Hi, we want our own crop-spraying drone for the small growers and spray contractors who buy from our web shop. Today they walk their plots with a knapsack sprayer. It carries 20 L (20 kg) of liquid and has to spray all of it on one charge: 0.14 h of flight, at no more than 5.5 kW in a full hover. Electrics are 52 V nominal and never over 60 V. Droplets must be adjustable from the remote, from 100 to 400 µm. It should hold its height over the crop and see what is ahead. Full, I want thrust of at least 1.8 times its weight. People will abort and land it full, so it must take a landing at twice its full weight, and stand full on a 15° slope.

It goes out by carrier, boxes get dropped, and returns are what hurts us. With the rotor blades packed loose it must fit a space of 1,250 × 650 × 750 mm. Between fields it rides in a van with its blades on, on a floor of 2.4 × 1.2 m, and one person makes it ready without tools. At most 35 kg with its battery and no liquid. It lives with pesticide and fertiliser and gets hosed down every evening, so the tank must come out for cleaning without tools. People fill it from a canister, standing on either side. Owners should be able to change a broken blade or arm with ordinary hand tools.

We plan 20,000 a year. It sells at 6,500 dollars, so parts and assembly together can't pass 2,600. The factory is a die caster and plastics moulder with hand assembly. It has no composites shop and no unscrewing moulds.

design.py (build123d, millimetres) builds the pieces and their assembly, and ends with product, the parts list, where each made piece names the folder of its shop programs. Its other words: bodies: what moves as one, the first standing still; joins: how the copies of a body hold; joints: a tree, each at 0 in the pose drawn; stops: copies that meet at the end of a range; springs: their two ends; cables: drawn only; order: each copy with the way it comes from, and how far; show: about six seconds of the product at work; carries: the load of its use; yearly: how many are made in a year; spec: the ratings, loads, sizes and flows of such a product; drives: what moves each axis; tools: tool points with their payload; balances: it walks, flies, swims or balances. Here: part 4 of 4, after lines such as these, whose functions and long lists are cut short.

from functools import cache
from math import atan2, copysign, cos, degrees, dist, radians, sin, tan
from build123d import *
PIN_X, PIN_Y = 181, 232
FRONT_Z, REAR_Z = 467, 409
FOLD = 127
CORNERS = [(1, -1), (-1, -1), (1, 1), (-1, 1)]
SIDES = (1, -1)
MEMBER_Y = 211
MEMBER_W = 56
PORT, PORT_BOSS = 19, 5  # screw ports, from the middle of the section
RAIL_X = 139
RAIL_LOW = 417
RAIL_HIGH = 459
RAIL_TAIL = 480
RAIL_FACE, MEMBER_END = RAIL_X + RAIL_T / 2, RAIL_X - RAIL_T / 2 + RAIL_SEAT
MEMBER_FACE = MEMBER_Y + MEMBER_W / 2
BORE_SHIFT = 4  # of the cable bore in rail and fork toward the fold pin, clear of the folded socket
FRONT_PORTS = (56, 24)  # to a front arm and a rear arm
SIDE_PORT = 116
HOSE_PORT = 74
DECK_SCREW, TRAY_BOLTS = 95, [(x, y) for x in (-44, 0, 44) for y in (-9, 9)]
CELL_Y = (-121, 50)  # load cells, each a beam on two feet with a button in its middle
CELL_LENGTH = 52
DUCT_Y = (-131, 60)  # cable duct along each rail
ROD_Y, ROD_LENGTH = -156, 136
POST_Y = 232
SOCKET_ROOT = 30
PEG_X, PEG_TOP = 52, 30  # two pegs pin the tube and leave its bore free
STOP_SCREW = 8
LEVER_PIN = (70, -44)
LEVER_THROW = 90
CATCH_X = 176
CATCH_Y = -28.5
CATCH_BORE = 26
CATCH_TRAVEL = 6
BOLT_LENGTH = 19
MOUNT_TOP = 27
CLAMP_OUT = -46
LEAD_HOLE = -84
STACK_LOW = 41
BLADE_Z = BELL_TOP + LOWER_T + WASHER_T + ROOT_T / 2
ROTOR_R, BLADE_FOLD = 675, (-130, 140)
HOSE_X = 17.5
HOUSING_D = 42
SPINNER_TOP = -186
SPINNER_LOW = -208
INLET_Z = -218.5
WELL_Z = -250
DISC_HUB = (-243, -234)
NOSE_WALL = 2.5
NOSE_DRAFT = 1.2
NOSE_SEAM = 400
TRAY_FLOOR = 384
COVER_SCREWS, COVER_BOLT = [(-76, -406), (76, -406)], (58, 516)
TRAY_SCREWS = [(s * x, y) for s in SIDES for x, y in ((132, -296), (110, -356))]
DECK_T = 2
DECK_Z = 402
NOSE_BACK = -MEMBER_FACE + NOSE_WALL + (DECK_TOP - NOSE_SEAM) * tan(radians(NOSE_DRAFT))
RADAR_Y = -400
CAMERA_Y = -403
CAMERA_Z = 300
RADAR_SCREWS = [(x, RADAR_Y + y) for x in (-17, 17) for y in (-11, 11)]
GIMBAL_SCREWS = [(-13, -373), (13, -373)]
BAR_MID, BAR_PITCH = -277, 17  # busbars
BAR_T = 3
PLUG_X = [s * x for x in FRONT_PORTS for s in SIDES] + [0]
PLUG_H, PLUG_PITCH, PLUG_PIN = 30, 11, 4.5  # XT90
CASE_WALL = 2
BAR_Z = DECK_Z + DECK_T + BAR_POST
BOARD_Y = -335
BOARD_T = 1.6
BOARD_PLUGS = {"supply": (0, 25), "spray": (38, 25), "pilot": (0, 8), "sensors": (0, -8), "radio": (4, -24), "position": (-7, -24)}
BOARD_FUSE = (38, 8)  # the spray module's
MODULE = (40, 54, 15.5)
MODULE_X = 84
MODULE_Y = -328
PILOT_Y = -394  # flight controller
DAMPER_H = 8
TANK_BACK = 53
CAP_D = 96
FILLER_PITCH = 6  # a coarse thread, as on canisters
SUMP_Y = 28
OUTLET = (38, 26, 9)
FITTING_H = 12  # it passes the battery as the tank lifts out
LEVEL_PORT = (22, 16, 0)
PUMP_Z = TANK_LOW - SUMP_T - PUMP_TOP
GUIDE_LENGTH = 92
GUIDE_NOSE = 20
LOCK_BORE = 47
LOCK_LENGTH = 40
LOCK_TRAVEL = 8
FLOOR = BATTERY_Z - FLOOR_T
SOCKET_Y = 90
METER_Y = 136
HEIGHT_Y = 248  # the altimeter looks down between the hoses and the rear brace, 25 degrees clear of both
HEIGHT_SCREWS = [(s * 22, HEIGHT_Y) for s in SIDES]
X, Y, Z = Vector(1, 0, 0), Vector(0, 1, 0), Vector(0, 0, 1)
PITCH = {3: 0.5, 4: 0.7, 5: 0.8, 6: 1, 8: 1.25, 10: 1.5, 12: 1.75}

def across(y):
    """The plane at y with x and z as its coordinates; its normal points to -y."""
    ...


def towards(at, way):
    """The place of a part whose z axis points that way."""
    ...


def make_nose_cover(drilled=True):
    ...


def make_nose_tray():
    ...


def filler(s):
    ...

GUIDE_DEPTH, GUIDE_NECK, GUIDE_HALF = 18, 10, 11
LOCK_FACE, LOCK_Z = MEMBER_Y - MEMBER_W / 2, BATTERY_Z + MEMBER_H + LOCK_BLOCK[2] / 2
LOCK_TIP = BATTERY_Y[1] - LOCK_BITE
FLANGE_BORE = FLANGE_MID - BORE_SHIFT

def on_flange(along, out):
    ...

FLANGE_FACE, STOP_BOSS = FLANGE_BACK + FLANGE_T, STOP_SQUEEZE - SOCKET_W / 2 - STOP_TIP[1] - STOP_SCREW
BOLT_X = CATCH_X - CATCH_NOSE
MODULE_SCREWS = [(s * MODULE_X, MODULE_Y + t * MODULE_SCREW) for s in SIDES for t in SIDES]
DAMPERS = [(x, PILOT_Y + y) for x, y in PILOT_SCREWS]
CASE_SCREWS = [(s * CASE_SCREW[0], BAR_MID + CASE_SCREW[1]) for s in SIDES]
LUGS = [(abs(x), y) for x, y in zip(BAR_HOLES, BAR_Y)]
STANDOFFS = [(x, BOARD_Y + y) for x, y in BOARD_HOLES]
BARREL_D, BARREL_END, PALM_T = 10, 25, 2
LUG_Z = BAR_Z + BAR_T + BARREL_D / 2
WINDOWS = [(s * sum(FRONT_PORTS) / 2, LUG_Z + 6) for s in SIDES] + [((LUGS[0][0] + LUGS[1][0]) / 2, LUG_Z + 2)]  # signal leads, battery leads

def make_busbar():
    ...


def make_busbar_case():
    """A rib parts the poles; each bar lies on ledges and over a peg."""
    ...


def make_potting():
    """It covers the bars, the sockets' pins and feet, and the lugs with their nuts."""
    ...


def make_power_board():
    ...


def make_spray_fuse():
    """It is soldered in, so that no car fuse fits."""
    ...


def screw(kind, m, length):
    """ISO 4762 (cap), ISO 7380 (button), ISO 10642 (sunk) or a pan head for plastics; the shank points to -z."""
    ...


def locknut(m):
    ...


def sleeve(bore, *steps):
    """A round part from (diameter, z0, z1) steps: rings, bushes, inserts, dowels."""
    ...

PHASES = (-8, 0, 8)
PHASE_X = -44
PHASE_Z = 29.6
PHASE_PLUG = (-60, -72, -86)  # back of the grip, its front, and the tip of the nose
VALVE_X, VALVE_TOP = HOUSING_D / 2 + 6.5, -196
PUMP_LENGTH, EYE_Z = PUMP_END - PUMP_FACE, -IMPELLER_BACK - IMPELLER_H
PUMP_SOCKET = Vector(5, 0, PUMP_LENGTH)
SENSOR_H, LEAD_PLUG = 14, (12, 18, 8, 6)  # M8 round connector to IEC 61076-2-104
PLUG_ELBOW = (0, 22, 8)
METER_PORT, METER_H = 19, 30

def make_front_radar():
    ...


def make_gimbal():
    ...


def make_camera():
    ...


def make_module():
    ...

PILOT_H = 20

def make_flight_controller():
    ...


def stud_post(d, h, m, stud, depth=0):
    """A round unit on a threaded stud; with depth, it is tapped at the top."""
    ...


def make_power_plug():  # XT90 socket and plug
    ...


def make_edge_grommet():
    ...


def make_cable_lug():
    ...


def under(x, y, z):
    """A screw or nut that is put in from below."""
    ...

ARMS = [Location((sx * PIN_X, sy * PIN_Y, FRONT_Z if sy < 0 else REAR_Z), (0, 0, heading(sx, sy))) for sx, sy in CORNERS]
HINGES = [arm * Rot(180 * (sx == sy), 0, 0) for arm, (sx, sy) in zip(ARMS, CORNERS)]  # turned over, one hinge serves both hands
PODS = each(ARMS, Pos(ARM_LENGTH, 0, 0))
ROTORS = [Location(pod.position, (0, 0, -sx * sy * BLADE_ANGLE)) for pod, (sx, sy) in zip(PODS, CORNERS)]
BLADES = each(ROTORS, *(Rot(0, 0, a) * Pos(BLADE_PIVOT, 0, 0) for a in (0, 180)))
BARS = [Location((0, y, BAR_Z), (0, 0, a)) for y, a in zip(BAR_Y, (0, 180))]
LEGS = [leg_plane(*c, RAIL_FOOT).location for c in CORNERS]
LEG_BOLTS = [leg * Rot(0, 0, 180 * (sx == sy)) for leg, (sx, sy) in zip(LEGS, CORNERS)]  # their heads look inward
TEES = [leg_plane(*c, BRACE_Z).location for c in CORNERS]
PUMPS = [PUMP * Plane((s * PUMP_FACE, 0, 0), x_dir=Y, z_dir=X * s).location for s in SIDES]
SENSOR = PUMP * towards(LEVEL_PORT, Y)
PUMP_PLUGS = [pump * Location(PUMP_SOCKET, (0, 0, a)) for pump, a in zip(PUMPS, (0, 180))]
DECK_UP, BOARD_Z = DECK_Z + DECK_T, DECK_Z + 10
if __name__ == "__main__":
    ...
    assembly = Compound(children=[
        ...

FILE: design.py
        *[across(-MEMBER_FACE - DECK_T).location * Pos(x, z) * make_edge_grommet() for x, z in WINDOWS],  # Edge grommet
        *[towards((s * DECK_SCREW, -MEMBER_FACE - DECK_T, FRONT_Z + t * PORT), -Y) * screw("cap", 4, 10) for s in SIDES for t in SIDES],  # Deck screw
        *[p * sleeve(4, (5.4, -0.9, 0), (7.9, 0, 2)) for p in [Pos(x, y, DECK_UP) for x, y in TRAY_SCREWS] + [towards((s * COVER_BOLT[0], -MEMBER_FACE - DECK_T, COVER_BOLT[1]), -Y) for s in SIDES]],  # Clinch nut

        *[under(x, y, DECK_Z) * sleeve(3, (4.2, -0.9, 0), (6.3, 0, 1.5)) for x, y in MODULE_SCREWS + DAMPERS + CASE_SCREWS],  # Module nut
        *[Pos(x, y, DECK_Z) * sleeve(3, (4.2, 0, BOARD_Z - DECK_Z)) for x, y in STANDOFFS],  # Standoff
        Pos(0, BOARD_Y, BOARD_Z) * make_power_board(),  # Power board-1
        Pos(BOARD_FUSE[0], BOARD_Y + BOARD_FUSE[1], BOARD_Z + BOARD_T) * make_spray_fuse(),  # Spray fuse-1
        *[Pos(x, y, BOARD_Z + BOARD_T) * screw("button", 3, 6) for x, y in STANDOFFS],  # Board screw
        Pos(0, BAR_MID, DECK_UP) * make_busbar_case(),  # Busbar case-1
        *[Pos(x, y, DECK_UP + CASE_WALL) * screw("button", 3, 6) for x, y in CASE_SCREWS],  # Case screw
        *[p * make_busbar() for p in BARS],  # Busbar
        *[Pos(x, BAR_MID, BAR_Z + BAR_T) * make_power_plug() for x in PLUG_X],  # Power plug
        *[Pos(x, y, BAR_Z + BAR_T) * make_cable_lug() for x, y in LUGS],  # Cable lug
        *[under(x, y, BAR_Z) * screw("button", 5, 14) for x, y in LUGS],  # Lug screw
        *[Pos(x, y, BAR_Z + BAR_T + PALM_T) * sleeve(5.3, (11, 0, 1.2)) for x, y in LUGS],  # Lug washer
        *[Pos(x, y, BAR_Z + BAR_T + PALM_T + 1.2) * locknut(5) for x, y in LUGS],  # Lug nut
        make_potting(),  # Potting-1
        Pos(MODULE_X, MODULE_Y, DECK_UP) * make_module(),  # Spray module-1
        Pos(-MODULE_X, MODULE_Y, DECK_UP) * make_module(),  # Radio module-1
        Pos(-MODULE_X, MODULE_Y, DECK_UP + MODULE[2]) * make_module(),  # Positioning module-1
        *[Pos(x, y, DECK_UP + MODULE[2]) * screw("cap", 3, 20) for x, y in MODULE_SCREWS[:2]],  # Module screw
        *[Pos(x, y, DECK_UP + 2 * MODULE[2]) * screw("cap", 3, 35) for x, y in MODULE_SCREWS[2:]],  # Stack screw
        *[Pos(x, y, DECK_UP) * stud_post(8, DAMPER_H, 3, 4, 5) for x, y in DAMPERS],  # Damper
        Pos(0, PILOT_Y, DECK_UP + DAMPER_H) * make_flight_controller(),  # Flight controller-1
        *[Pos(x, y, DECK_UP + DAMPER_H + 2) * screw("button", 3, 6) for x, y in DAMPERS],  # Damper screw

        make_nose_tray(),  # Nose tray-1
        *[under(x, y, DECK_Z - NOSE_WALL) * screw("button", 4, 8) for x, y in TRAY_SCREWS],  # Nose tray screw
        make_front_radar(),  # Front radar-1
        make_gimbal(),  # Gimbal-1
        Pos(0, CAMERA_Y, CAMERA_Z) * make_camera(),  # Camera-1
        *[Pos(x, y, TRAY_FLOOR + NOSE_WALL) * screw("button", 3, 8) for x, y in RADAR_SCREWS + GIMBAL_SCREWS],  # Sensor screw
        make_nose_cover(),  # Nose cover-1
        *[under(x, y, NOSE_SEAM - NOSE_WALL) * screw("pan", 2.9, 13) for x, y in COVER_SCREWS],  # Cover screw
        *[towards((s * COVER_BOLT[0], NOSE_BACK - (COVER_BOLT[1] - 3.8 - NOSE_SEAM) * tan(radians(NOSE_DRAFT)), COVER_BOLT[1]), Y) * screw("button", 4, 8) for s in SIDES],  # Cover bolt
    ])


def of(name, k=0, count=1):
    """The k-th set of so many copies."""
    return [f"{name}-{k * count + i + 1}" for i in range(count)]


def one(name, k=0):
    return f"{name}-{k + 1}"


def at(frame, *point):
    return (frame * Pos(*point)).position


def way(frame, direction):
    return at(frame, *direction) - frame.position


def put(copies, side=None, travel=30):
    return {"put": [copies] if isinstance(copies, str) else copies} | ({} if side is None else {"from": side, "travel": travel})


def group(name, side, travel, *steps):
    return [{"group": name, "steps": list(steps)}, put("@" + name, side, travel)]


def made(name, material, finish, **more):
    return {name: {"folder": name.lower().replace(" ", "_"), "material": material, "finish": finish, **more}}


def anodised(colour):
    return colour + " anodised"


def unit(name, what, finish, material, grams, *threads):
    return {name: {"bought": what, "finish": finish, "material": material, "grams": grams} | ({"threads": list(threads)} if threads else {})}


def thread(male, d, start, end, pitch=None):
    return {"male": male, "d": d, "pitch": pitch or PITCH[d], "from": start, "to": end}


def stud(m, length, pitch=None):
    return thread(True, m, (0, 0, 0), (0, 0, -length), pitch)


ALLOY = "aluminium 6061-T6"
CAST = "aluminium A380"
SHEET = "aluminium 5052-H32"
STAINLESS = "stainless steel 303"
NYLON = "PA6-GF30"
HEADED = "stainless steel 304"
TEMPERED = "stainless steel 420"
BLACK = anodised("#232325")
DARK = "#3e3f43 plastic"
GREY = "#6c6d70 plastic"
NAMES = ["front left", "front right", "rear left", "rear right"]  # as the aircraft flies
MOTOR = "frameless brushless outrunner motor 10625, 36 slots, 42 magnets, 48 rpm/V, 52 V, 4 kW peak"
STOP = "headless stop screw M10 x 8 with a locking patch and a urethane tip, 90 Shore A"
SPINNER = "sleeved brushless motor 2822 with potted driver, IP67, 52 V 160 W"
TUBES = ["Arm tube B-1", "Arm tube A-1", "Arm tube A-2", "Arm tube B-2"]
LEG_SOCKETS = ["Leg socket B-1", "Leg socket A-1", "Leg socket A-2", "Leg socket B-2"]
HOLDERS = ["Arm rest-1", "Arm rest-2", "Arm clip-1", "Arm clip-2"]

pieces = {
    **made("Side rail A", CAST, "#232325 paint"),
    **made("Side rail B", CAST, "#232325 paint"),
    **made("Front member", ALLOY, BLACK),
    **made("Rear member", ALLOY, BLACK),
    **made("Hinge fork", CAST, "#2c2c2f paint"),
    **made("Arm rest", "TPU", "black plastic"),
    **made("Arm clip", "TPU", "black plastic"),  # 64 Shore D
    **made("Antenna post", "ASA", GREY),
    **made("Battery tray", SHEET, BLACK),
    **made("Battery guide", "acetal (POM)", "black plastic"),
    **made("Lock block", "acetal (POM)", "black plastic"),
    **made("Lock bolt", STAINLESS, "stainless steel"),
    **made("Lock spring", "stainless steel 304", "stainless steel"),
    **made("Cable duct", "PVC", "black plastic"),
    **made("Gear loop", ALLOY, anodised("#323235")),
    **made("Gear brace", ALLOY, anodised("#323235")),
    **made("Foot", "rubber EPDM", "#38383a rubber"),
    **made("Gear tee A", NYLON, "#323235 plastic"),
    **made("Gear tee B", NYLON, "#323235 plastic"),
    **made("Leg socket A", NYLON, "black plastic"),
    **made("Leg socket B", NYLON, "black plastic"),
    **made("Arm socket", CAST, "#3a3b3e paint"),
    **made("Hinge pin", TEMPERED, "stainless steel"),
    **made("Latch lever", CAST, "#4c4d51 paint"),
    **made("Latch pin", TEMPERED, "stainless steel"),
    **made("Catch block", ALLOY, anodised("#55565a")),
    **made("Catch spring", "stainless steel 304", "stainless steel"),
    **made("Catch bolt", STAINLESS, "stainless steel"),
    **made("Motor mount", CAST, "#232325 paint"),
    **made("Motor base", ALLOY, BLACK),
    **made("Outer spacer", ALLOY, "aluminium"),
    **made("Inner spacer", ALLOY, "aluminium"),
    **made("Motor shaft", HEADED, "stainless steel"),
    **made("Shaft retainer", HEADED, "stainless steel"),
    **made("Motor bell", CAST, "#4a4b4f paint"),
    **made("Motor lid", SHEET, anodised("#85868a")),
    **made("Pod cover", NYLON, DARK),
    **made("Pod collar", NYLON, DARK),
    **made("Pod guard", NYLON, DARK),
    **made("Lower clamp", ALLOY, anodised("#85868a")),
    **made("Upper clamp", ALLOY, "aluminium"),
    **made("Blade bolt", HEADED, "stainless steel"),
    **made("Friction washer", "acetal (POM)", "black plastic"),
    **made("Blade CW", NYLON, "#535457 plastic"),
    **made("Blade CCW", NYLON, "#535457 plastic"),  # the two blades of a rotor are matched to 0.1 g
    **made("Atomizer stalk", NYLON, "#4c4d51 plastic"),
    **made("Atomizer housing", ALLOY, anodised("#4c4d51")),
    **made("Atomizer disc", "acetal (POM)", "#4c4d51 plastic"),
    **made("Tank", "HDPE", "white plastic"),
    **made("Tank lug", "HDPE", "white plastic"),
    **made("Filler cap", "PP", "#77787b plastic"),
    **made("Cap gasket", "rubber FKM", "black rubber"),
    **made("Sump flange", "HDPE", "white plastic"),
    **made("Pump housing", "PP-GF30", "black plastic"),
    **made("Impeller", "PP-GF30", "black plastic"),
    **made("Deck", SHEET, BLACK),
    **made("Busbar case", "PBT-GF30", "black plastic"),  # flame class V-0
    **made("Busbar", "copper", "copper"),
    **made("Power board", "FR4", "green"),
    **made("Nose tray", "ASA", "#5c5d61 plastic"),
    **made("Nose cover", "ASA", GREY),

    **unit("Arm tube A", "carbon fibre tube 40 x 36, cut to 631 and drilled, left hand", "#4a4b4f plastic", "carbon fibre", 232),
    **unit("Arm tube B", "carbon fibre tube 40 x 36, cut to 631 and drilled, right hand", "#4a4b4f plastic", "carbon fibre", 232),
    **unit("Stop screw", STOP, "blackened steel", "stainless steel 304", 3.6, stud(10, STOP_SCREW)),
    **unit("Stop tip", STOP, "black rubber", "rubber PU", 0.2),
    **unit("Catch rivet", "load-spreading blind rivet 4 mm, grip 16", "black paint", "aluminium", 1),
    **unit("Lock knob", "knurled knob 14 x 16 with stud M4 x 14", "black plastic", "PA6", 4, stud(4, 14)),
    **unit("Blade bush", "sintered bronze bush 8 x 12, faced to 9.8", "bronze", "bronze", 4.5),
    **unit("Blade washer", "large washer ISO 7093, 6.4 x 18 x 1.6", "stainless steel", "stainless steel 316", 2.8),
    **unit("Phase plug", "sealed three-pole bullet plug, keyed, 120 A", "black plastic", "PA6", 16),
    **unit("Lead plug", "round plug M8, four poles, 60 V 4 A, IP67", "black plastic", "PA6", 6, stud(8, 6, 1)),
    **unit("Pump plug", "angled round plug M8, four poles, 60 V 4 A, IP67", "#4c4d51 plastic", "PA6", 7, stud(8, 6, 1)),
    **unit("Tank grommet", "ball-stud grommet EPDM 14 x 7.5, for an 8 mm ball", "black rubber", "rubber EPDM", 1),
    **unit("Hinge bush", "flanged bush 10 x 12 x 9, fibre-filled polymer, 80 MPa", "#c9c2a0 plastic", NYLON, 1),
    **unit("Lever pin", "hardened stainless dowel ISO 8734 6 m6 x 35", "stainless steel", "stainless steel 420", 7.6),
    **unit("Leg sleeve", "knurled compression limiter 6.6 x 8 x 5", "stainless steel", "stainless steel 303", 0.8),
    **unit("Stator", MOTOR, "copper", "electrical steel", 840),
    **unit("Magnet ring", MOTOR, "#505155 paint", "steel", 345),
    **unit("Speed controller", "potted motor controller, 14 cells, 80 A, 150 A peak, CAN", "#38393c paint", "aluminium", 210),
    **unit("Atomizer motor", SPINNER, "black paint", "aluminium", 70),
    **unit("Atomizer rotor", SPINNER, "stainless steel", "stainless steel", 35,
           thread(True, 4, (0, 0, DISC_HUB[0]), (0, 0, WELL_Z + 1))),
    **unit("Shaft seal", "shaft seal FKM 5 x 12 x 4", "black rubber", "rubber FKM", 1),
    **unit("Drip valve", "anti-drip check valve, opens at 0.35 bar, elbow M6 to 8 mm hose", "#4c4d51 plastic", "acetal (POM)", 8,
           thread(True, 6, (HOUSING_D / 2, 0, INLET_Z), (HOUSING_D / 2 - 7, 0, INLET_Z))),
    **unit("Pump drive", "magnetic-drive pump motor with sealed cup and driver, 52 V 100 W", "#4c4d51 plastic", "PP", 240,
           thread(False, 8, PUMP_SOCKET, PUMP_SOCKET - Z * 7, 1)),
    **unit("Pump magnet", "magnetic-drive pump motor with sealed cup and driver, 52 V 100 W", "grey plastic", "PP", 40,
           thread(True, 3, (0, 0, EYE_Z + 0.3), (0, 0, EYE_Z - 5))),
    **unit("Strainer", "outlet strainer 20 x 48, 50 mesh", "stainless steel", "stainless steel 316", 12),
    **unit("Thumb screw", "knurled thumb screw M5 x 12, stainless, with nylon locking patch", "blackened steel",
           "stainless steel 316", 11, stud(5, 12)),
    **unit("Breather valve", "duckbill valve FKM for a 4 mm hole, lets air in at 10 mbar", "black rubber", "rubber FKM", 0.3),
    **unit("Level sensor", "optical liquid level sensor M6, 5 V", "black plastic", "PP", 8, stud(6, 8),
           thread(False, 8, (0, 0, SENSOR_H), (0, 0, SENSOR_H - 7), 1)),
    **unit("Hose fitting", "push-in fitting M8 to 8 mm hose", "black plastic", "acetal (POM)", 6, stud(8, 7)),
    **unit("Flow meter", "two-channel electromagnetic flow meter, 12 V", "black plastic", "PP", 150),
    **unit("Load cell", "double-ended beam load cell 52 x 14, 300 N, 5 V, IP67, with an 8 mm ball stud", "stainless steel", "stainless steel 304", 24),
    **unit("Battery", "lithium battery pack, 14 cells 51.8 V 20 Ah, with protection, fuse, thermistor and anti-spark switch",
           "#3a3b3e plastic", "PC", 8000),
    **unit("Battery socket", "two-blade battery connector, 60 V 200 A, 400 A peak", "black plastic", "PA6", 90),
    **unit("Radio antenna", "rod antenna 2.4 GHz with M5 stud", "#47484b plastic", "ABS", 18, stud(5, 7)),
    **unit("Satellite antenna", "helical RTK antenna 20 x 44 with M4 stud", "black plastic", "ABS", 16, stud(4, 6)),
    **unit("Rear camera", "sealed camera 1080p, 12 V 2 W", "black plastic", "PC", 45),
    **unit("Front radar", "obstacle radar 77 GHz, 12 V 3 W", "#55565a plastic", "PC", 110,
           *(thread(False, 3, (x, y, TRAY_FLOOR), (x, y, TRAY_FLOOR - 7)) for x, y in RADAR_SCREWS)),
    **unit("Height radar", "radar altimeter 24 GHz, 12 V 2 W", "black plastic", "PC", 50,
           *(thread(False, 3, (x, y, FLOOR), (x, y, FLOOR - 7)) for x, y in HEIGHT_SCREWS)),
    **unit("Gimbal", "tilt servo gimbal with camera and two lamps, 12 V 12 W", "black plastic", "PA6", 70,
           *(thread(False, 3, (x, y, TRAY_FLOOR), (x, y, TRAY_FLOOR - 7)) for x, y in GIMBAL_SCREWS)),
    **unit("Camera", "tilt servo gimbal with camera and two lamps, 12 V 12 W", "#303034 plastic", "PC", 90),
    **unit("Flight controller", "flight controller with two inertial units, compass and barometer, two supply inputs, IP67, 5 V 4 W", "#8a8d92 paint", "aluminium", 90),
    **unit("Spray module", "spray control module, 52 V 20 A, four outputs, CAN, IP67", "black paint", "aluminium", 70),
    **unit("Radio module", "radio and video link module, IP67, 12 V 6 W", "black paint", "aluminium", 55),
    **unit("Positioning module", "RTK positioning module, 12 V 2 W, CAN, IP67", "black paint", "aluminium", 50),
    **unit("Damper", "vibration mount 8 x 8, M3 male and female", "black plastic", "steel", 2, stud(3, 4),
           thread(False, 3, (0, 0, DAMPER_H), (0, 0, DAMPER_H - 5))),
    **unit("Potting", "epoxy potting resin, flame class V-0", "black plastic", "resin", 135),
    **unit("Lug washer", "conical spring washer DIN 6796, 5.3 x 11 x 1.2", "stainless steel", "stainless steel 304", 0.7),
    **unit("Spray fuse", "fuse 20 A, 80 V DC, for soldering to the board", "black plastic", "PA6", 2),
    **unit("Power plug", "XT90 connector, socket with solder pins and keyed plug with sealing boot, 90 A", "yellow plastic", "PA6", 16),
    **unit("Cable bush", "push-in bushing 24 x 27 x 5", "black plastic", "PA6", 1),
    **unit("Socket bush", "push-in bushing 24 x 27 x 5, arm", "black plastic", "PA6", 1),
    **unit("Mount bush", "push-in bushing 24 x 27 x 9.5", "black plastic", "PA6", 1.7),
    **unit("Fork liner", "push-in bushing 24 x 27 x 19", "black plastic", "PA6", 3),
    **unit("Hose bush", "push-in bushing for a 14 mm hole", "black plastic", "PA6", 0.5),
    **unit("Edge grommet", "oblong cable grommet 40 x 18 for 2 mm sheet", "black plastic", "PA6", 1),
    **unit("Cable lug", "tubular crimp lug 25 mm2, M5, its barrel in a glue-lined sleeve", "tin", "copper", 9),
}
# Screws in metal threads are set with threadlocker, but for those with a locknut
for standard, names in {
    "ISO4762 M6x30": ["Fork screw"],
    "ISO4762 M6x14": ["Retainer screw"],
    "ISO4762 M5x14": ["Motor screw"],
    "ISO4762 M4x16": ["Lock screw"],
    "ISO4762 M4x20": ["Clamp screw"],
    "ISO4762 M4x10": ["Controller screw", "Deck screw"],
    "ISO4762 M3x8": ["Catch knob"],
    "ISO4762 M3x20": ["Module screw"],
    "ISO4762 M3x35": ["Stack screw"],
    "ISO7380 M6x14": ["Leg screw"],
    "ISO7380 M5x14": ["Lug screw", "Clip screw"],
    "ISO7380 M4x35": ["Tee screw", "Leg bolt"],
    "ISO7380 M4x10": ["Post screw", "Camera screw", "Cell screw"],
    "ISO7380 M4x8": ["Battery tray screw", "Housing screw", "Mount peg", "Pod screw", "Nose tray screw", "Cover bolt", "Duct screw"],
    "ISO7380 M3x8": ["Lid screw", "Sensor screw", "Radar screw"],
    "ISO7380 M3x6": ["Board screw", "Damper screw", "Case screw"],
    "ISO10642 M4x25": ["Guide screw"],
    "ISO10642 M4x16": ["Hub screw"],
    "ISO10642 M4x14": ["Floor screw"],
    "ISO4026 M6x12": ["Socket screw"],
    "ISO4026 M4x6": ["Atomizer set screw"],
    "DIN6799 9": ["Hinge clip"],
    "DIN6799 5": ["Latch clip"],
    "DIN137 M8": ["Wave washer"],
    "TAPPING 2.9x9.5": ["Collar screw", "Pump screw"],
    "TAPPING 3.5x13": ["Stalk screw", "Guard screw"],
    "TAPPING 2.9x13": ["Cover screw"],
    "ISO7040 M6": ["Blade nut"],
    "ISO7040 M5": ["Lug nut"],
    "ISO10511 M4": ["Tee nut", "Leg nut", "Disc nut", "Floor nut"],
    "ISO10511 M3": ["Impeller nut"],
    "BEARING 6002": ["Bearing outer ring", "Bearing inner ring"],
    "INSERT M5x8": ["Sump insert"],
    "CLINCH M4": ["Clinch nut"],
    "CLINCH M3": ["Module nut"],
    "STANDOFF M3x10": ["Standoff"],
    "ORING 27x2": ["Sump seal"],
    "ORING 31x1.5": ["Pump seal"],
}.items():
    grades = {"ISO": "stainless steel 316", "TAPPING": "stainless steel 316", "DIN6799": "stainless spring steel 301", "ORING": "rubber FKM"}
    grade = {"material": material for family, material in grades.items() if standard.startswith(family)}
    pieces |= {name: {"bought": standard} | grade for name in names}
pieces["Catch rivet"]["set"] = True

bodies, joins, joints, stops, drives, springs = {"frame": []}, [], [], [], [], []
blade_copies = [one("Blade CW", 0), one("Blade CW", 1), *of("Blade CCW", 0, 4), one("Blade CW", 2), one("Blade CW", 3)]
unlatched, stowed, arm_steps, blade_steps = [], [], [], []

for k, (name, (sx, sy), arm, hinge, pod, rotor) in enumerate(zip(NAMES, CORNERS, ARMS, HINGES, PODS, ROTORS)):
    this, out, shut, top, spin = lambda piece: one(piece, k), way(arm, X), way(hinge, -Y), way(hinge, Z), sx * sy
    bodies[f"{name} arm"] = [*map(this, ("Arm socket", "Socket bush", "Lever pin", "Catch block", "Catch rivet", "Catch spring", "Motor mount",
                                         "Mount peg", "Mount bush", "Speed controller", "Phase plug", "Motor base", "Stator",
                                         "Outer spacer", "Pod cover", "Pod collar")), *of("Hinge bush", k, 2), *of("Clamp screw", k, 2),
                             TUBES[k], *of("Socket screw", k, 2), *of("Controller screw", k, 4), *of("Motor screw", k, 4),
                             *of("Bearing outer ring", k, 2), *of("Pod screw", k, 4), *of("Collar screw", k, 2)]
    bodies[f"{name} lever"] = [this("Latch lever")]
    bodies[f"{name} catch"] = [this("Catch bolt"), this("Catch knob")]
    bodies[f"{name} rotor"] = [*map(this, ("Motor bell", "Magnet ring", "Motor shaft", "Inner spacer", "Shaft retainer", "Retainer screw",
                                           "Motor lid", "Lower clamp", "Upper clamp")), *of("Bearing inner ring", k, 2),
                               *of("Lid screw", k, 4), *of("Hub screw", k, 4), *of("Blade bolt", k, 2), *of("Friction washer", k, 4),
                               *of("Wave washer", k, 2), *of("Blade washer", k, 2), *of("Blade nut", k, 2)]
    joins += [
        [TUBES[k], this("Arm socket"), "glue"], [this("Catch block"), TUBES[k], "glue"],  # epoxy
        *([c, this("Arm socket"), "glue"] for c in of("Socket screw", k, 2)),  # set flush in the same epoxy
        [this("Stator"), this("Motor base"), "glue"], [this("Magnet ring"), this("Motor bell"), "glue"],  # retaining compound
        [this("Retainer screw"), this("Motor shaft"), "glue"],  # strong threadlocker
        [this("Hinge clip"), this("Hinge pin"), "snap"], [this("Latch clip"), this("Latch pin"), "snap"],
        [this("Motor mount"), TUBES[k], "clamp"], [this("Catch rivet"), TUBES[k], "stake"],
        [this("Phase plug"), this("Speed controller"), "press"],  # by its sprung contacts and seal
        *([this(bush), this(piece), "press"] for bush, piece in (("Fork liner", "Hinge fork"), ("Socket bush", "Arm socket"), ("Mount bush", "Motor mount"))),
        [this("Lever pin"), this("Arm socket"), "press"], *([c, this("Arm socket"), "press"] for c in of("Hinge bush", k, 2)),
        [this("Motor shaft"), this("Motor bell"), "press"], *([c, this("Motor base"), "press"] for c in of("Bearing outer ring", k, 2)),
        *([c, this("Lower clamp"), "press"] for c in of("Blade bolt", k, 2))]
    stowed.append({})
    for j, letter in enumerate("AB"):
        blade_name, place, copy = f"{name} blade {letter}", BLADES[2 * k + j], blade_copies[2 * k + j]
        outward = way(place, X).get_signed_angle(out, Z)
        stowed[k][blade_name] = round(outward - 12 * outward / abs(outward)) * spin
        bodies[blade_name] = [copy, one("Blade bush", 2 * k + j)]
        joins.append([one("Blade bush", 2 * k + j), copy, "press"])
        joints.append({"name": blade_name, "type": "hinge", "on": f"{name} rotor", "moves": blade_name, "at": at(place, 0, 0, BLADE_Z),
                       "axis": Z * spin, "range": BLADE_FOLD,
                       "holds_by": [one("Friction washer", 4 * k + 2 * j), copy]})
        stops += [{"joint": blade_name, "at": end, "between": [copy, this(piece)]} for end, piece in zip(BLADE_FOLD, ("Lower clamp", "Upper clamp"))]
    unlatched.append({f"{name} catch": CATCH_TRAVEL, f"{name} lever": LEVER_THROW})
    first = unlatched[k] | stowed[k] | (unlatched[k - 2] | stowed[k - 2] | {f"{NAMES[k - 2]} fold": FOLD} if sy > 0 else {})
    joints[-2:-2] = [  # the latch holds the arm open; folded, it is held by its clip
        {"name": f"{name} fold", "type": "hinge", "on": "frame", "moves": f"{name} arm", "at": arm.position, "axis": top, "range": [0, FOLD],
         "after": first, "holds_by": [this("Latch lever"), this("Latch pin")]},
        {"name": f"{name} catch", "type": "slide", "on": f"{name} arm", "moves": f"{name} catch", "at": at(hinge, CATCH_X, CATCH_Y, 0),
         "axis": out, "range": [0, CATCH_TRAVEL]},
        {"name": f"{name} lever", "type": "hinge", "on": f"{name} arm", "moves": f"{name} lever", "at": at(hinge, *LEVER_PIN, 0),
         "axis": -top, "range": [0, LEVER_THROW],
         "after": {f"{name} catch": CATCH_TRAVEL}, "holds_by": [this("Catch bolt"), this("Latch lever")]},
        {"name": f"{name} rotor", "type": "hinge", "on": f"{name} arm", "moves": f"{name} rotor", "at": at(pod, 0, 0, STACK_LOW), "axis": Z * spin}]
    stops += [{"joint": f"{name} fold", "at": 0, "between": [this("Arm socket"), this("Stop tip")]},
              {"joint": f"{name} fold", "at": FOLD, "between": [TUBES[k], HOLDERS[k]]},
              *({"joint": f"{name} lever", "at": end, "between": [this("Latch lever"), this("Latch pin")]} for end in (0, LEVER_THROW)),
              *({"joint": f"{name} catch", "at": end, "between": [this("Catch knob"), this("Catch block")]} for end in (0, CATCH_TRAVEL))]
    springs.append({"copy": this("Catch spring"), "from": [f"{name} arm", at(hinge, CATCH_X + CATCH_BORE, CATCH_Y, 0)],
                    "to": [f"{name} catch", at(hinge, BOLT_X + BOLT_LENGTH, CATCH_Y, 0)]})
    drives.append({"joint": f"{name} rotor", "by": [this("Stator"), this("Magnet ring")], "rated": 10, "peak": 20, "speed": 1910 * 6})

    bearing = lambda j: [one("Bearing outer ring", 2 * k + j), one("Bearing inner ring", 2 * k + j)]
    steps = [put(this("Arm socket")), put(one("Hinge bush", 2 * k), top, 12), put(one("Hinge bush", 2 * k + 1), -top, 12),
             put(TUBES[k], out, 75), put(one("Socket screw", 2 * k), top, 10), put(one("Socket screw", 2 * k + 1), -top, 10),
             put(this("Socket bush"), -out, 55),
             put(this("Latch lever"), shut, 40), put(this("Lever pin"), top, 40),
             *group(f"{name} catch", shut, 20, put(this("Catch block")), put(this("Catch spring"), -out, 25), put(this("Catch bolt"), -out, 15),
                    put(this("Catch knob"), shut, 10)),
             put(this("Catch rivet"), shut, 20),
             put(this("Motor mount"), out, 75), put([this("Mount peg"), *of("Clamp screw", k, 2)], -Z, 25), put(this("Mount bush"), Z, 12),
             *group(f"{name} motor", Z, 30, put(this("Motor base")), put(bearing(1), -Z, 45), put([this("Outer spacer"), this("Inner spacer")], -Z, 35),
                    put(bearing(0), -Z, 12), put(this("Stator"), Z, 40),
                    *group(f"{name} bell", Z, 45, put(this("Motor bell")), put(this("Motor shaft"), Z, 60), put(this("Magnet ring"), -Z, 10),
                           put(this("Motor lid"), Z, 10), put(of("Lid screw", k, 4), Z, 10)),
                    put(this("Shaft retainer"), -Z, 10), put(this("Retainer screw"), -Z, 20)),
             put(of("Motor screw", k, 4), -Z, 20), put(this("Phase plug"), Z), put(this("Speed controller"), -out), put(of("Controller screw", k, 4), Z),
             put(this("Pod cover"), -Z, 55), put(of("Pod screw", k, 4), -Z, 60),
             put(this("Pod collar"), out, 200), put(of("Collar screw", k, 2), Z, 70)]
    if sy > 0:
        j, side = k - 2, way(pod, Y)
        that = lambda piece: one(piece, j)
        bodies[f"{name} arm"] += [*map(that, ("Atomizer stalk", "Atomizer housing", "Shaft seal", "Atomizer motor", "Atomizer set screw",
                                              "Drip valve")), *of("Stalk screw", j, 4), *of("Housing screw", j, 2)]
        bodies[f"{name} disc"] = [*map(that, ("Atomizer rotor", "Atomizer disc", "Disc nut"))]
        joins.append([that("Shaft seal"), that("Atomizer housing"), "press"])
        joints.append({"name": f"{name} atomizer", "type": "hinge", "on": f"{name} arm", "moves": f"{name} disc",
                       "at": at(pod, 0, 0, SPINNER_LOW), "axis": Z})
        drives.append({"joint": f"{name} atomizer", "by": [that("Atomizer motor"), that("Atomizer rotor")], "rated": 0.06,
                       "peak": 0.12, "speed": 20000 * 6})
        steps += [put(that("Atomizer stalk"), -Z, 20), put(of("Stalk screw", j, 4), -Z, 175),
                  *group(f"{name} atomizer", -Z, 20, put(that("Atomizer housing")), put(that("Shaft seal"), Z, 40),
                         put([that("Atomizer motor"), that("Atomizer rotor")], Z, 80),
                         put(that("Atomizer set screw"), -out, 10), put(that("Drip valve"), out, 10), put(that("Atomizer disc"), -Z, 20),
                         put(that("Disc nut"), -Z, 10)),
                  put(one("Housing screw", 2 * j), side, 12), put(one("Housing screw", 2 * j + 1), -side, 12)]
    else:
        bodies[f"{name} arm"] += [this("Pod guard"), *of("Guard screw", k, 4)]
        steps += [put(this("Pod guard"), -Z, 10), put(of("Guard screw", k, 4), -Z, 20)]
    arm_steps += [*group(f"{name} arm", out, 100, *steps), put(this("Hinge pin"), Z, 85), put(this("Hinge clip"), out, 12),
                  put(this("Latch pin"), Z, 65), put(this("Latch clip"), out, 10), put([this("Stop screw"), this("Stop tip")], shut, 14)]
    washers = of("Friction washer", k, 4)
    blade_steps += [*group(f"{name} hub", Z, 10, put(this("Lower clamp")), put(of("Blade bolt", k, 2), -Z)), put(of("Hub screw", k, 4), Z, 20),
                    put(washers[::2], Z),
                    *(step for j in (2 * k, 2 * k + 1) for step in group(f"blade {j + 1}", Z, 30, put(blade_copies[j]), put(one("Blade bush", j), Z, 12))),
                    put(washers[1::2], Z), put(this("Upper clamp"), Z, 20), put(of("Wave washer", k, 2), Z, 14),
                    put(of("Blade washer", k, 2), Z, 12), put(of("Blade nut", k, 2), Z, 12)]

pump_steps = []
for k, (name, s) in enumerate(zip(("left", "right"), SIDES)):
    bodies[f"{name} impeller"] = [one("Pump magnet", k), one("Impeller", k), one("Impeller nut", k)]
    bodies[f"{name} cap"] = [one("Filler cap", k), one("Cap gasket", k), one("Breather valve", k)]
    joins += [[one("Cap gasket", k), one("Filler cap", k), "press"], [one("Breather valve", k), one("Filler cap", k), "snap"]]
    joins.append([one("Sump insert", k), "Sump flange-1", "press"])  # knurled, and melted in with a hot tip
    joints += [{"name": f"{name} pump", "type": "hinge", "on": "frame", "moves": f"{name} impeller", "at": PUMPS[k].position, "axis": -X},
               {"name": f"{name} cap", "type": "screw", "pitch": FILLER_PITCH, "on": "frame", "moves": f"{name} cap", "at": filler(s).position,
                "axis": way(filler(s), Z), "range": [0, 1260], "comes_out": True}]
    drives.append({"joint": f"{name} pump", "by": [one("Pump drive", k), one("Pump magnet", k)], "rated": 0.06, "peak": 0.12, "speed": 12000 * 6})
    pump_steps += [*group(f"{name} pump", X * s, 20, put([one("Pump drive", k), one("Pump magnet", k)]), put(one("Pump seal", k), X * -s, 20),
                          put(one("Impeller", k), X * -s, 14), put(one("Impeller nut", k), X * -s, 8)), put(of("Pump screw", k, 4), X * s, 95)]
bodies["camera"] = ["Camera-1"]
joints.append({"name": "camera tilt", "type": "hinge", "on": "frame", "moves": "camera", "at": [0, CAMERA_Y, CAMERA_Z], "axis": X, "range": [0, 90]})
drives.append({"joint": "camera tilt", "by": ["Gimbal-1", "Camera-1"], "rated": 0.15, "peak": 0.3, "speed": 60})
bodies |= {"battery": ["Battery-1"], "battery lock": ["Lock bolt-1", "Lock knob-1"]}
joints += [{"name": "battery lock", "type": "slide", "on": "frame", "moves": "battery lock", "at": [0, LOCK_FACE, LOCK_Z], "axis": Y,
            "range": [0, LOCK_TRAVEL]},
           {"name": "battery", "type": "slide", "on": "frame", "moves": "battery", "at": [0, LOCK_FACE - GUIDE_NECK, REAR_Z], "axis": Z,
            "range": [0, GUIDE_LENGTH + GUIDE_NOSE + 8], "comes_out": True, "after": {"battery lock": LOCK_TRAVEL},
            "holds_by": ["Lock bolt-1", "Battery-1"]}]
stops += [{"joint": "battery", "at": 0, "between": ["Battery-1", "Battery tray-1"]},
          *({"joint": "battery lock", "at": end, "between": ["Lock knob-1", "Lock block-1"]} for end in (0, LOCK_TRAVEL))]
springs.append({"copy": "Lock spring-1", "from": ["frame", [0, LOCK_FACE + LOCK_BORE, LOCK_Z]],
                "to": ["battery lock", [0, LOCK_TIP + LOCK_LENGTH, LOCK_Z]]})
joins += [
    *([c, "Tank-1", "weld"] for c in ["Sump flange-1", *of("Tank lug", 0, 4)]),  # on a hot plate
    *([one("Tank grommet", k), one("Load cell", k), "snap"] for k in range(4)),  # the tank lifts out without tools
    *([one("Foot", k), one("Gear loop", k % 2), "press"] for k in range(4)),  # rubber, stretched on
    *([c, socket, "press"] for k, socket in enumerate(LEG_SOCKETS) for c in of("Leg sleeve", k, 2)),
    *([c, "Deck-1", "press"] for c in of("Clinch nut", 0, 6) + of("Module nut", 0, 10) + of("Standoff", 0, 4)),
    *([c, bar, "solder"] for c in of("Power plug", 0, 5) for bar in of("Busbar", 0, 2)),  # through the bars, pin by pin, by resistance heating
    *([c, "Potting-1", "glue"] for c in ["Busbar case-1", *of("Busbar", 0, 2)]),
    ["Spray fuse-1", "Power board-1", "solder"],
    # Bushings and grommets hold by small lips of their own
    *([c, "Deck-1", "press"] for c in of("Edge grommet", 0, 3)), *([c, "Front member-1", "press"] for c in of("Cable bush", 0, 6)),
    *([c, "Rear member-1", "press"] for c in of("Cable bush", 3, 2) + of("Hose bush", 0, 2))]


def loop_steps(j):
    steps = [put(one("Gear loop", j)), {"put": [one("Foot", j), one("Foot", j + 2)], "along": one("Gear loop", j)}]
    for k in (j, j + 2):
        outward = way(LEG_BOLTS[k], Y)
        steps += [put(LEG_SOCKETS[k], way(LEGS[k], -Z), 40), put(of("Leg sleeve", k, 2), Z, 8), put(one("Leg bolt", k), outward, 40),
                  put(one("Leg nut", k), -outward, 12)]
    return steps


def tee_steps(k):
    side = way(TEES[k], Y)
    return [put(one("Gear tee A", k), side, 15), put(one("Gear tee B", k), -side, 15), put(of("Tee screw", k, 2), side, 40),
            put(of("Tee nut", k, 2), -side, 12)]


def cap_steps(k):
    neck, up = filler(SIDES[k]).position, way(filler(SIDES[k]), Z)
    built, fitted = group(f"cap {k + 1}", up, 24, put(one("Filler cap", k)), put(one("Cap gasket", k), -up, 25), put(one("Breather valve", k), up, 12))
    return [built, fitted | {"lead": FILLER_PITCH, "at": neck}]


order = [
    put("Side rail A-1"), put(["Front member-1", "Rear member-1"], -X), put("Side rail B-1", -X),
    put(of("Cable bush", 0, 4) + of("Cable bush", 3, 2), -Y, 8), put(of("Cable bush", 2, 2), Y, 8), put(of("Hose bush", 0, 2), -Z, 8),
    *(step for k, (sx, _) in enumerate(CORNERS) for step in (put(one("Hinge fork", k), X * sx), put(of("Fork screw", k, 4), X * sx, 100),
                                                             put(one("Fork liner", k), X * sx, 100))),
    *group("left loop", -Z, 30, *loop_steps(0)), *group("right loop", -Z, 30, *loop_steps(1)),
    put(of("Leg screw", 0, 8), -Z, 16),
    *(step for j, s in enumerate((-1, 1)) for step in (put(one("Gear brace", j), Y * s), *tee_steps(2 * j), *tee_steps(2 * j + 1))),
    *(step for k, (sx, _) in enumerate(CORNERS) for step in (put(HOLDERS[k], X * sx), put(one("Clip screw", k), X * sx, 20))),
    put(of("Load cell", 0, 4) + of("Satellite antenna", 0, 2), Z, 12), put(of("Radio antenna", 0, 2), -Z, 10), put(of("Antenna post", 0, 2), Z, 50),
    put(of("Post screw", 0, 4) + of("Cell screw", 0, 8), Z, 15), put(of("Cable duct", 0, 2), -Z, 45), put(of("Duct screw", 0, 4), -Z, 12),
    *group("battery lock", Z, 30, put("Lock block-1"), put("Lock spring-1", -Y, 50), put("Lock bolt-1", -Y), put("Lock knob-1", Z, 16)),
    put(of("Lock screw", 0, 4), Z),
    put("Rear camera-1", Y), put(of("Camera screw", 0, 2), Y), put(of("Battery guide", 0, 2), -Y), put(of("Guide screw", 0, 4), -Y),
    *group("battery floor", -Z, 30, put("Battery tray-1"), put(["Battery socket-1", "Flow meter-1", "Height radar-1"], -Z),
           put(of("Floor screw", 0, 4) + of("Radar screw", 0, 2), Z), put(of("Floor nut", 0, 4), -Z)), put(of("Battery tray screw", 0, 6), -Z, 12),
    *group("electronics", -Y, 30, put("Deck-1"), put(of("Clinch nut", 0, 4), Z, 5), put(of("Clinch nut", 2, 2) + of("Edge grommet", 0, 3), -Y, 5),
           put(of("Module nut", 0, 10) + of("Standoff", 0, 4), -Z, 12),
           put(["Busbar case-1", *of("Damper", 0, 4)], Z, 8), put(of("Case screw", 0, 2), Z, 25),
           *group("busbars", Z, 20, put("Busbar-1"), put(of("Power plug", 0, 5), Z, 8), put("Busbar-2", -Z, 8), put(of("Lug screw", 0, 2), -Z, 16),
                  *(put(of(piece, 0, 2), Z, 14) for piece in ("Cable lug", "Lug washer", "Lug nut"))),
           {"put": ["Potting-1"], "in_place": "poured"},
           *group("power board", Z, 30, put("Power board-1"), put("Spray fuse-1", Z, 8)),
           put(["Spray module-1", "Radio module-1", "Flight controller-1"], Z), put("Positioning module-1", Z),
           put(of("Board screw", 0, 4) + of("Damper screw", 0, 4) + of("Module screw", 0, 2) + of("Stack screw", 0, 2), Z, 45)),
    put(of("Deck screw", 0, 4), -Y, 12),
    *arm_steps,
    *group("sensors", -Z, 30, put("Nose tray-1"), put("Front radar-1", -Z), put(["Gimbal-1", "Camera-1"], -Z),
           put(of("Sensor screw", 0, 6), Z, 12)), put(of("Nose tray screw", 0, 4), -Z),
    put("Nose cover-1", Z, 130), put(of("Cover screw", 0, 2), -Z), put(of("Cover bolt", 0, 2), Y, 12),
    *group("tank", Z, 400, put("Tank-1"),
           *(step for k in range(4) for step in group(f"lug {k + 1}", -Z, 12, put(one("Tank lug", k)), put(one("Tank grommet", k), Z, 10))),
           put("Sump flange-1", -Z, 16), put(of("Sump insert", 0, 2), -Z, 10), put("Strainer-1", -Z, 55),
           *group("pump module", -Z, 20, put("Pump housing-1"), *pump_steps, put(["Level sensor-1", *of("Hose fitting", 0, 2)], Y, 12),
                  put("Sump seal-1", Z, 5)), put(of("Thumb screw", 0, 2), -Z, 15)),
    *(put(one("Pump plug", k), X * s, 8) for k, s in enumerate(SIDES)), put("Lead plug-1", Y, 8), *cap_steps(0), *cap_steps(1),
    *blade_steps, put("Battery-1", Z, 200) | {"aside": {copy: Y * LOCK_TRAVEL for copy in bodies["battery lock"]}}]


def cable(d, colour, *runs):
    """Runs of (body, corner, corner, ...); every corner is rounded to a little over three diameters. Without a body, the corner hangs free."""
    points = [(run[0], Vector(p)) for run in runs for p in run[1:]]
    ways = [(b[1] - a[1]).normalized() for a, b in zip(points, points[1:])]
    through = [[*points[0], ways[0]]]
    for (body, p), u, v in zip(points[1:], ways, ways[1:]):
        reach = 3.15 * d * tan(radians(u.get_angle(v)) / 2)
        through += [[body, p - u * reach, u], [body, p + v * reach, v]] if reach > 0.7 else [[body, p, (u + v).normalized()]]
    return {"d": d, "finish": colour, "through": [point for point in through if point[0]] + [[*points[-1], ways[-1]]]}


# Lanes through a hinge: off the middle of the fork's bore, above the axis, and then side and height in the tube.
# The thick lines pass nearest the pin, where the fold bends them least.
LANES = {"hose": (-5.5, 5, 5, 3), "plus": (-4, -7.8, -4, -8), "minus": (-5.5, -2.2, -4, -1.5), "signal": (0.8, 7.5, 4, 11.5), "atomizer": (0.5, -3, 6, -6)}


def through_arm(k, lane):
    """A bow round the pin, from bush to bush; it flattens and slides back into the tube as the arm folds."""
    off, up, side, high = lane
    point = lambda x, y, z=up: at(HINGES[k], x, y, 0) + Z * z
    return (("frame", point(*on_flange(FLANGE_BORE + off, FLANGE_FACE - 1))), (None, point(*on_flange(FLANGE_BORE + off + 9, 8))),
            (f"{NAMES[k]} arm", point(SOCKET_ROOT + 6, off + 2.5), point(PEG_X + 10, off + 2.5), point(CATCH_X, side, high)))


def to_hinge(k, lane, port, channel):
    """From the nose through the front member, and for a rear arm on along the duct."""
    (sx, sy), (off, up, _, _), (dx, dz) = CORNERS[k], lane, port
    front, turn_y = sx * (FRONT_PORTS[sy > 0] + sy * dx), sy * (PIN_Y - FLANGE_BORE - off)
    if sy < 0:
        return [(front, turn_y, FRONT_Z + dz), (sx * (MEMBER_END - 10), turn_y, FRONT_Z + up)]
    side, inner = sx * (SIDE_PORT + dx), MEMBER_Y - MEMBER_W / 2
    return [(front, -inner - 16 - dx, FRONT_Z + dz), (side, -inner - 16 - dx, FRONT_Z + dz), (side, 12 - inner, FRONT_Z + dz),
            (sx * channel[0], DUCT_Y[0] - 4, channel[1]), (sx * channel[0], 100, channel[1]),
            (side, inner - 12, REAR_Z + up - 0.1 * dx), (side, turn_y, REAR_Z + up - 0.1 * dx), (sx * RAIL_X, turn_y, REAR_Z + up)]


# The signal leads: x and z in the duct, row and height under the front member, and height over the modules
RAIL_LANES = [(129.6, 419.3, 0, 426.6, 9), (130.3, 436.3, 2, 430.4, 24), (130.3, 433.3, 1, 430.4, 21.5), (130.3, 430.3, 0, 430.4, 19),
              (130.3, 413, 3, 430.4, 13), (130, 427, 2, 426.6, 16), (130, 423.5, 1, 426.6, 13)]


def to_nose(s, slot, start_y, x, y, z):
    """Along the duct and under the front member, through the deck's window, between two plugs and down onto a module."""
    along, low, row, high, lift = RAIL_LANES[slot]
    corner, cross, window, over = s * (117 + 4.3 * row), -200 - 4.5 * row, s * (WINDOWS[0][0] - 7 + 4.7 * row), STACK_TOP + lift
    return [(s * along, start_y, low), (s * along, -160, low), (corner, -178, high), (corner, cross, high), (window, cross, high),
            (window, -245, high), (window, -285, over), (x, y, over), (x, y, z)]


RED = "red rubber"
WIRE = "black rubber"
HOSE = "#55565a plastic"
PAIR_X = 122.5  # the battery leads in their duct
PLUG_TOP = BAR_Z + BAR_T + PLUG_H
PILOT_TOP = DECK_UP + DAMPER_H + PILOT_H
SPRAY_TOP = DECK_UP + MODULE[2]
STACK_TOP = DECK_UP + 2 * MODULE[2]
BOARD_TOP, POLES_Y = BOARD_Z + BOARD_T, [BAR_MID + s * PLUG_PITCH / 2 for s in SIDES]
BOARD_OUTS = {name: (x, BOARD_Y + y) for name, (x, y) in BOARD_PLUGS.items()}

# Supply: the battery gives 51.8 V (58.8 V when full), 105 A in a loaded hover and 320 A for seconds, through its fuse and switch, two 25 mm2 leads
#   that lie side by side in one duct, and the potted busbars.
#   Each rotor: XT90 plug, two 6 mm2 leads (80 A peak), speed controller, three phase leads; a CAN cable from the flight controller. No brake or encoder.
#   52 V, 20 A, through an 80 V fuse soldered to the power board: spray module, which feeds both pumps (2 A each) and both atomizers (3 A each, 6 A as they start) and reads flow meter, level sensor and load cells.
#   Five rails of 1 A from the power board, each with its own fuse and converter: 5 V twice, for the flight controller's two inputs; 12 V for radio
#   module, rear camera and positioning module; and, through the flight controller, 12 V for the gimbal and 12 V for both radars.
#   The remote's stop command cuts all drives through the flight controller; pulling the battery isolates the aircraft.
cables = []

for k, ((sx, sy), pod) in enumerate(zip(CORNERS, PODS)):
    body, port_x, flip = f"{NAMES[k]} arm", FRONT_PORTS[sy > 0], -sx * sy
    for colour, bar, lane, port, channel, lead in ((RED, POLES_Y[0], LANES["plus"], (0, -3.5), (121, 440), 3.2),
                                                   (WIRE, POLES_Y[1], LANES["minus"], (0, 3.5), (121, 447), -3.2)):
        cables.append(cable(5.5, colour, ("frame", (sx * port_x, bar, PLUG_TOP), (sx * port_x, bar, FRONT_Z + port[1]), *to_hinge(k, lane, port, channel)),
                            *through_arm(k, lane),
                            (body, *(at(pod, x, -5 * flip, z) for x, z in ((-200, -lead), (LEAD_HOLE + lead, -lead), (LEAD_HOLE + lead, MOUNT_TOP))))))
    lane, port, start = LANES["signal"], (6.5, 2.5), (sx * (13 - 5 * sy), PILOT_Y + 12)
    cables.append(cable(4, WIRE, ("frame", (*start, PILOT_TOP), (*start, FRONT_Z + port[1]), (sx * (port_x + sy * port[0]), -300, FRONT_Z + port[1]),
                                  *to_hinge(k, lane, port, (126.5, 447))), *through_arm(k, lane),
                        (body, *(at(pod, x, 0, z) for x, z in ((-200, 7), (LEAD_HOLE, 7), (LEAD_HOLE, MOUNT_TOP))))))
    cables += [cable(5, WIRE, (body, at(pod, PHASE_PLUG[0], y, PHASE_Z), at(pod, PHASE_X, y, PHASE_Z))) for y in PHASES]
    if sy > 0:
        lane, port, start = LANES["atomizer"], (6.5, -2.5), (MODULE_X - 12, MODULE_Y + 17 - 4 * sx)
        cables.append(cable(4, WIRE, ("frame", (*start, SPRAY_TOP), (*start, FRONT_Z + port[1]), (sx * (port_x + port[0]), -296, FRONT_Z + port[1]),
                                      *to_hinge(k, lane, port, (126.5, 441))), *through_arm(k, lane),
                            (body, at(pod, -200, 3 * flip, -9), at(pod, 0, 0, -9), at(pod, 0, 0, SPINNER_TOP))))
        lane, low, y = LANES["hose"], FLOOR - 20, MEMBER_Y
        cables.append(cable(8, HOSE, ("frame", (sx * 30, METER_Y + 15, low), (sx * HOSE_PORT, METER_Y + 15, low), (sx * HOSE_PORT, y, low),
                                      (sx * HOSE_PORT, y, REAR_Z + 11),
                                      (sx * (MEMBER_END - 6), y + BORE_SHIFT - lane[0], REAR_Z + lane[1])), *through_arm(k, lane),
                            (body, at(pod, -200, 8.5 * flip, 2), at(pod, CLAMP_OUT - 22, 8.5 * flip, 2),
                             *(at(pod, x, 0, z) for x, z in ((CLAMP_OUT + 10, 2), (HOSE_X, 2), (HOSE_X, -120),
                                (VALVE_X, -160), (VALVE_X, VALVE_TOP))))))
for j, s in enumerate(SIDES):
    (bar_x, bar_y), start, high, plug = LUGS[j], SOCKET_Y + 5 * s, RAIL_LOW + 10 + 4.8 * s, at(PUMP_PLUGS[j], *PLUG_ELBOW)
    spray = lambda slot: (MODULE_X + s * 9, MODULE_Y + 4 - 5 * slot, SPRAY_TOP)
    outlet, inlet = (s * OUTLET[0], SUMP_Y + OUTLET[1] + FITTING_H, PUMP_Z + OUTLET[2]), (s * METER_PORT * 0.6, METER_Y - 14)
    cables += [
        cable(9, (RED, WIRE)[j], ("frame", (30, start, FLOOR - 16.5), (PAIR_X, start, FLOOR - 16.5), (PAIR_X, start, high),
                                  (PAIR_X, -145 + 2 * s, high), (bar_x, -190, LUG_Z), (bar_x, bar_y + BARREL_END, LUG_Z))),
        cable(8, HOSE, ("frame", outlet, (outlet[0], inlet[1], outlet[2]), (*inlet, 260), (*inlet, FLOOR - METER_H - 10))),
        cable(4, WIRE, ("frame", plug, plug + Z * 18, (s * 104, TANK_BACK - 12, 225), (s * 104, TANK_BACK - 12, 330), (s * RAIL_LANES[0][0], 76, 380), *to_nose(s, 0, 76, *spray(0)))),
        *(cable(2.5, WIRE, ("frame", (s * (RAIL_X - 6), y - CELL_LENGTH / 2, RAIL_HIGH + 2.5), (s * RAIL_LANES[slot][0], y - 34, RAIL_HIGH + 2.5),
                            *to_nose(s, slot, y - 44, *spray(slot))[2 - slot:])) for slot, y in zip((1, 2), CELL_Y)),
        cable(2.5, WIRE, ("frame", (s * (RAIL_X - 9), POST_Y, RAIL_TAIL), (s * (RAIL_X - 9), POST_Y, 455), (s * RAIL_LANES[3][0], 110, 450),
                          *to_nose(s, 3, 80, -MODULE_X + s * 9, MODULE_Y + 8, STACK_TOP))),
        cable(2.5, WIRE, ("frame", (s * (RAIL_X - 3.5), ROD_Y - 2.8, RAIL_LANES[4][1] - 2), (s * RAIL_LANES[4][0], ROD_Y - 10, RAIL_LANES[4][1]),
                          *to_nose(s, 4, 0, -MODULE_X + s * 9, MODULE_Y, STACK_TOP)[3:])),
        cable(4.2, (RED, WIRE)[j], ("frame", (s * 3, POLES_Y[j], PLUG_TOP), (s * 3, POLES_Y[j], PLUG_TOP + 32),
                                    (s * 3, BOARD_OUTS["supply"][1], PLUG_TOP + 32), (s * 3, BOARD_OUTS["supply"][1], BOARD_TOP))),
        cable(2, GREY, ("frame", *(at(filler(s), s * x, 0, z)
                                   for x, z in ((CAP_D / 2 - 0.4, 16), (CAP_D / 2 + 11, 16), (CAP_D / 2 + 11, -4), (CAP_D / 2 - 1, -10)))))]
cables += [
    cable(3, WIRE, ("frame", (20, METER_Y - 14, FLOOR - 12), (RAIL_LANES[5][0], METER_Y - 14, FLOOR - 12),
                    *to_nose(1, 5, METER_Y - 14, MODULE_X, MODULE_Y - 6, SPRAY_TOP))),
    cable(3, WIRE, ("frame", at(SENSOR, 0, 0, SENSOR_H + LEAD_PLUG[1]), at(SENSOR, 0, 0, SENSOR_H + 32), (LEVEL_PORT[0], TANK_BACK + 24, 215),
                    (84, TANK_BACK + 10, 320), (RAIL_LANES[6][0], 82, 385),
                    *to_nose(1, 6, 82, MODULE_X, MODULE_Y - 12, SPRAY_TOP))),
    cable(3, WIRE, ("frame", (0, MEMBER_FACE, REAR_Z), (0, MEMBER_Y - 10, REAR_Z), (7 - SIDE_PORT, MEMBER_Y - 10, REAR_Z),
                    (7 - SIDE_PORT, 135, REAR_Z), *to_nose(-1, 5, 95, -MODULE_X, MODULE_Y - 8, STACK_TOP))),
    cable(3, WIRE, ("frame", (-28, HEIGHT_Y, FLOOR - 6), (-SIDE_PORT, HEIGHT_Y - 20, FLOOR - 2), (-SIDE_PORT, 160, FLOOR - 2),
                    (-RAIL_LANES[6][0], 90, FLOOR + 10), *to_nose(-1, 6, 82, -24, PILOT_Y - 12, PILOT_TOP))),
    *(cable(3, WIRE, ("frame", (0, y, TRAY_FLOOR), (0, y, TRAY_FLOOR + 5), (0, y + shift, DECK_Z - 3), (0, y + shift, DECK_UP + DAMPER_H)))
      for y, shift in ((RADAR_Y, 10), (GIMBAL_SCREWS[0][1], -6))),
    *(cable(d, WIRE, ("frame", (*BOARD_OUTS[plug], BOARD_TOP), (*BOARD_OUTS[plug], z + 16), (x, y, z + 16), (x, y, z)))
      for d, plug, (x, y, z) in ((4.5, "spray", (MODULE_X - 10, MODULE_Y - 12, SPRAY_TOP)),
                                 (3, "position", (10 - MODULE_X, MODULE_Y - 14, STACK_TOP)), (4, "pilot", (-3, PILOT_Y + 4, PILOT_TOP)))),
    cable(3, WIRE, ("frame", (*BOARD_OUTS["sensors"], BOARD_TOP), (*BOARD_OUTS["sensors"], PILOT_TOP + 10), (2, PILOT_Y + 14, PILOT_TOP + 10),
                    (2, PILOT_Y + 14, PILOT_TOP))),
    cable(3, WIRE, ("frame", (*BOARD_OUTS["radio"], BOARD_TOP), (*BOARD_OUTS["radio"], STACK_TOP + 2), (-52, MODULE_Y - 19, STACK_TOP + 2),
                    (-52, MODULE_Y - 19, SPRAY_TOP - 2), (MODULE[0] / 2 - MODULE_X, MODULE_Y - 19, SPRAY_TOP - 2))),
    *(cable(3, WIRE, ("frame", (s * 22, PILOT_Y, PILOT_TOP), (s * 22, PILOT_Y, 454), (s * (MODULE_X + 12), MODULE_Y - 16, 454),
                      (s * (MODULE_X + 12), MODULE_Y - 16, z))) for s, z in zip(SIDES, (SPRAY_TOP, STACK_TOP)))]

running = [f"{name} rotor" for name in NAMES] + [f"{name} atomizer" for name in NAMES[2:]] + ["left pump", "right pump"]
product = {
    "name": "Folding agricultural spraying quadcopter",
    "yearly": 20000,
    "pieces": pieces, "bodies": bodies, "joins": joins, "joints": joints, "stops": stops, "springs": springs, "drives": drives,
    "cables": cables, "order": order,
    "tools": [{"on": "Tank-1", "at": [0, -55, 400], "payload_kg": 20}],
    "balances": True,
    "carries": [{"on": ["Tank-1"], "newtons": 200}],
    "show": [{"move": {name: 1080 for name in running} | {"camera tilt": 60}, "seconds": 2.5, "steady": True},
             {"move": {"camera tilt": 0} | {f"{name} catch": CATCH_TRAVEL for name in NAMES}
              | {blade: angle for pair in stowed for blade, angle in pair.items()}, "seconds": 1},
             {"move": {f"{name} lever": LEVER_THROW for name in NAMES}, "seconds": 0.5},
             # one side is folded before the other, front arm first, so that the weight stays well within the feet
             *({"move": {f"{name} fold": FOLD}, "seconds": 0.7} for name in NAMES[::2] + NAMES[1::2])],
    "spec": {"grams": 35000,
             "volts": 52, "watts": 5500, "run_hours": 0.14,
             "loads": [{"on": "Motor mount-1", "newtons": 280, "way": Z}],  # a rotor's greatest thrust
             "flows": [{"of": "water", "in": [0, -55, 300], "out": [s * OUTLET[0], SUMP_Y + OUTLET[1] + FITTING_H - 2, PUMP_Z + OUTLET[2]]}
                       for s in SIDES]},
}
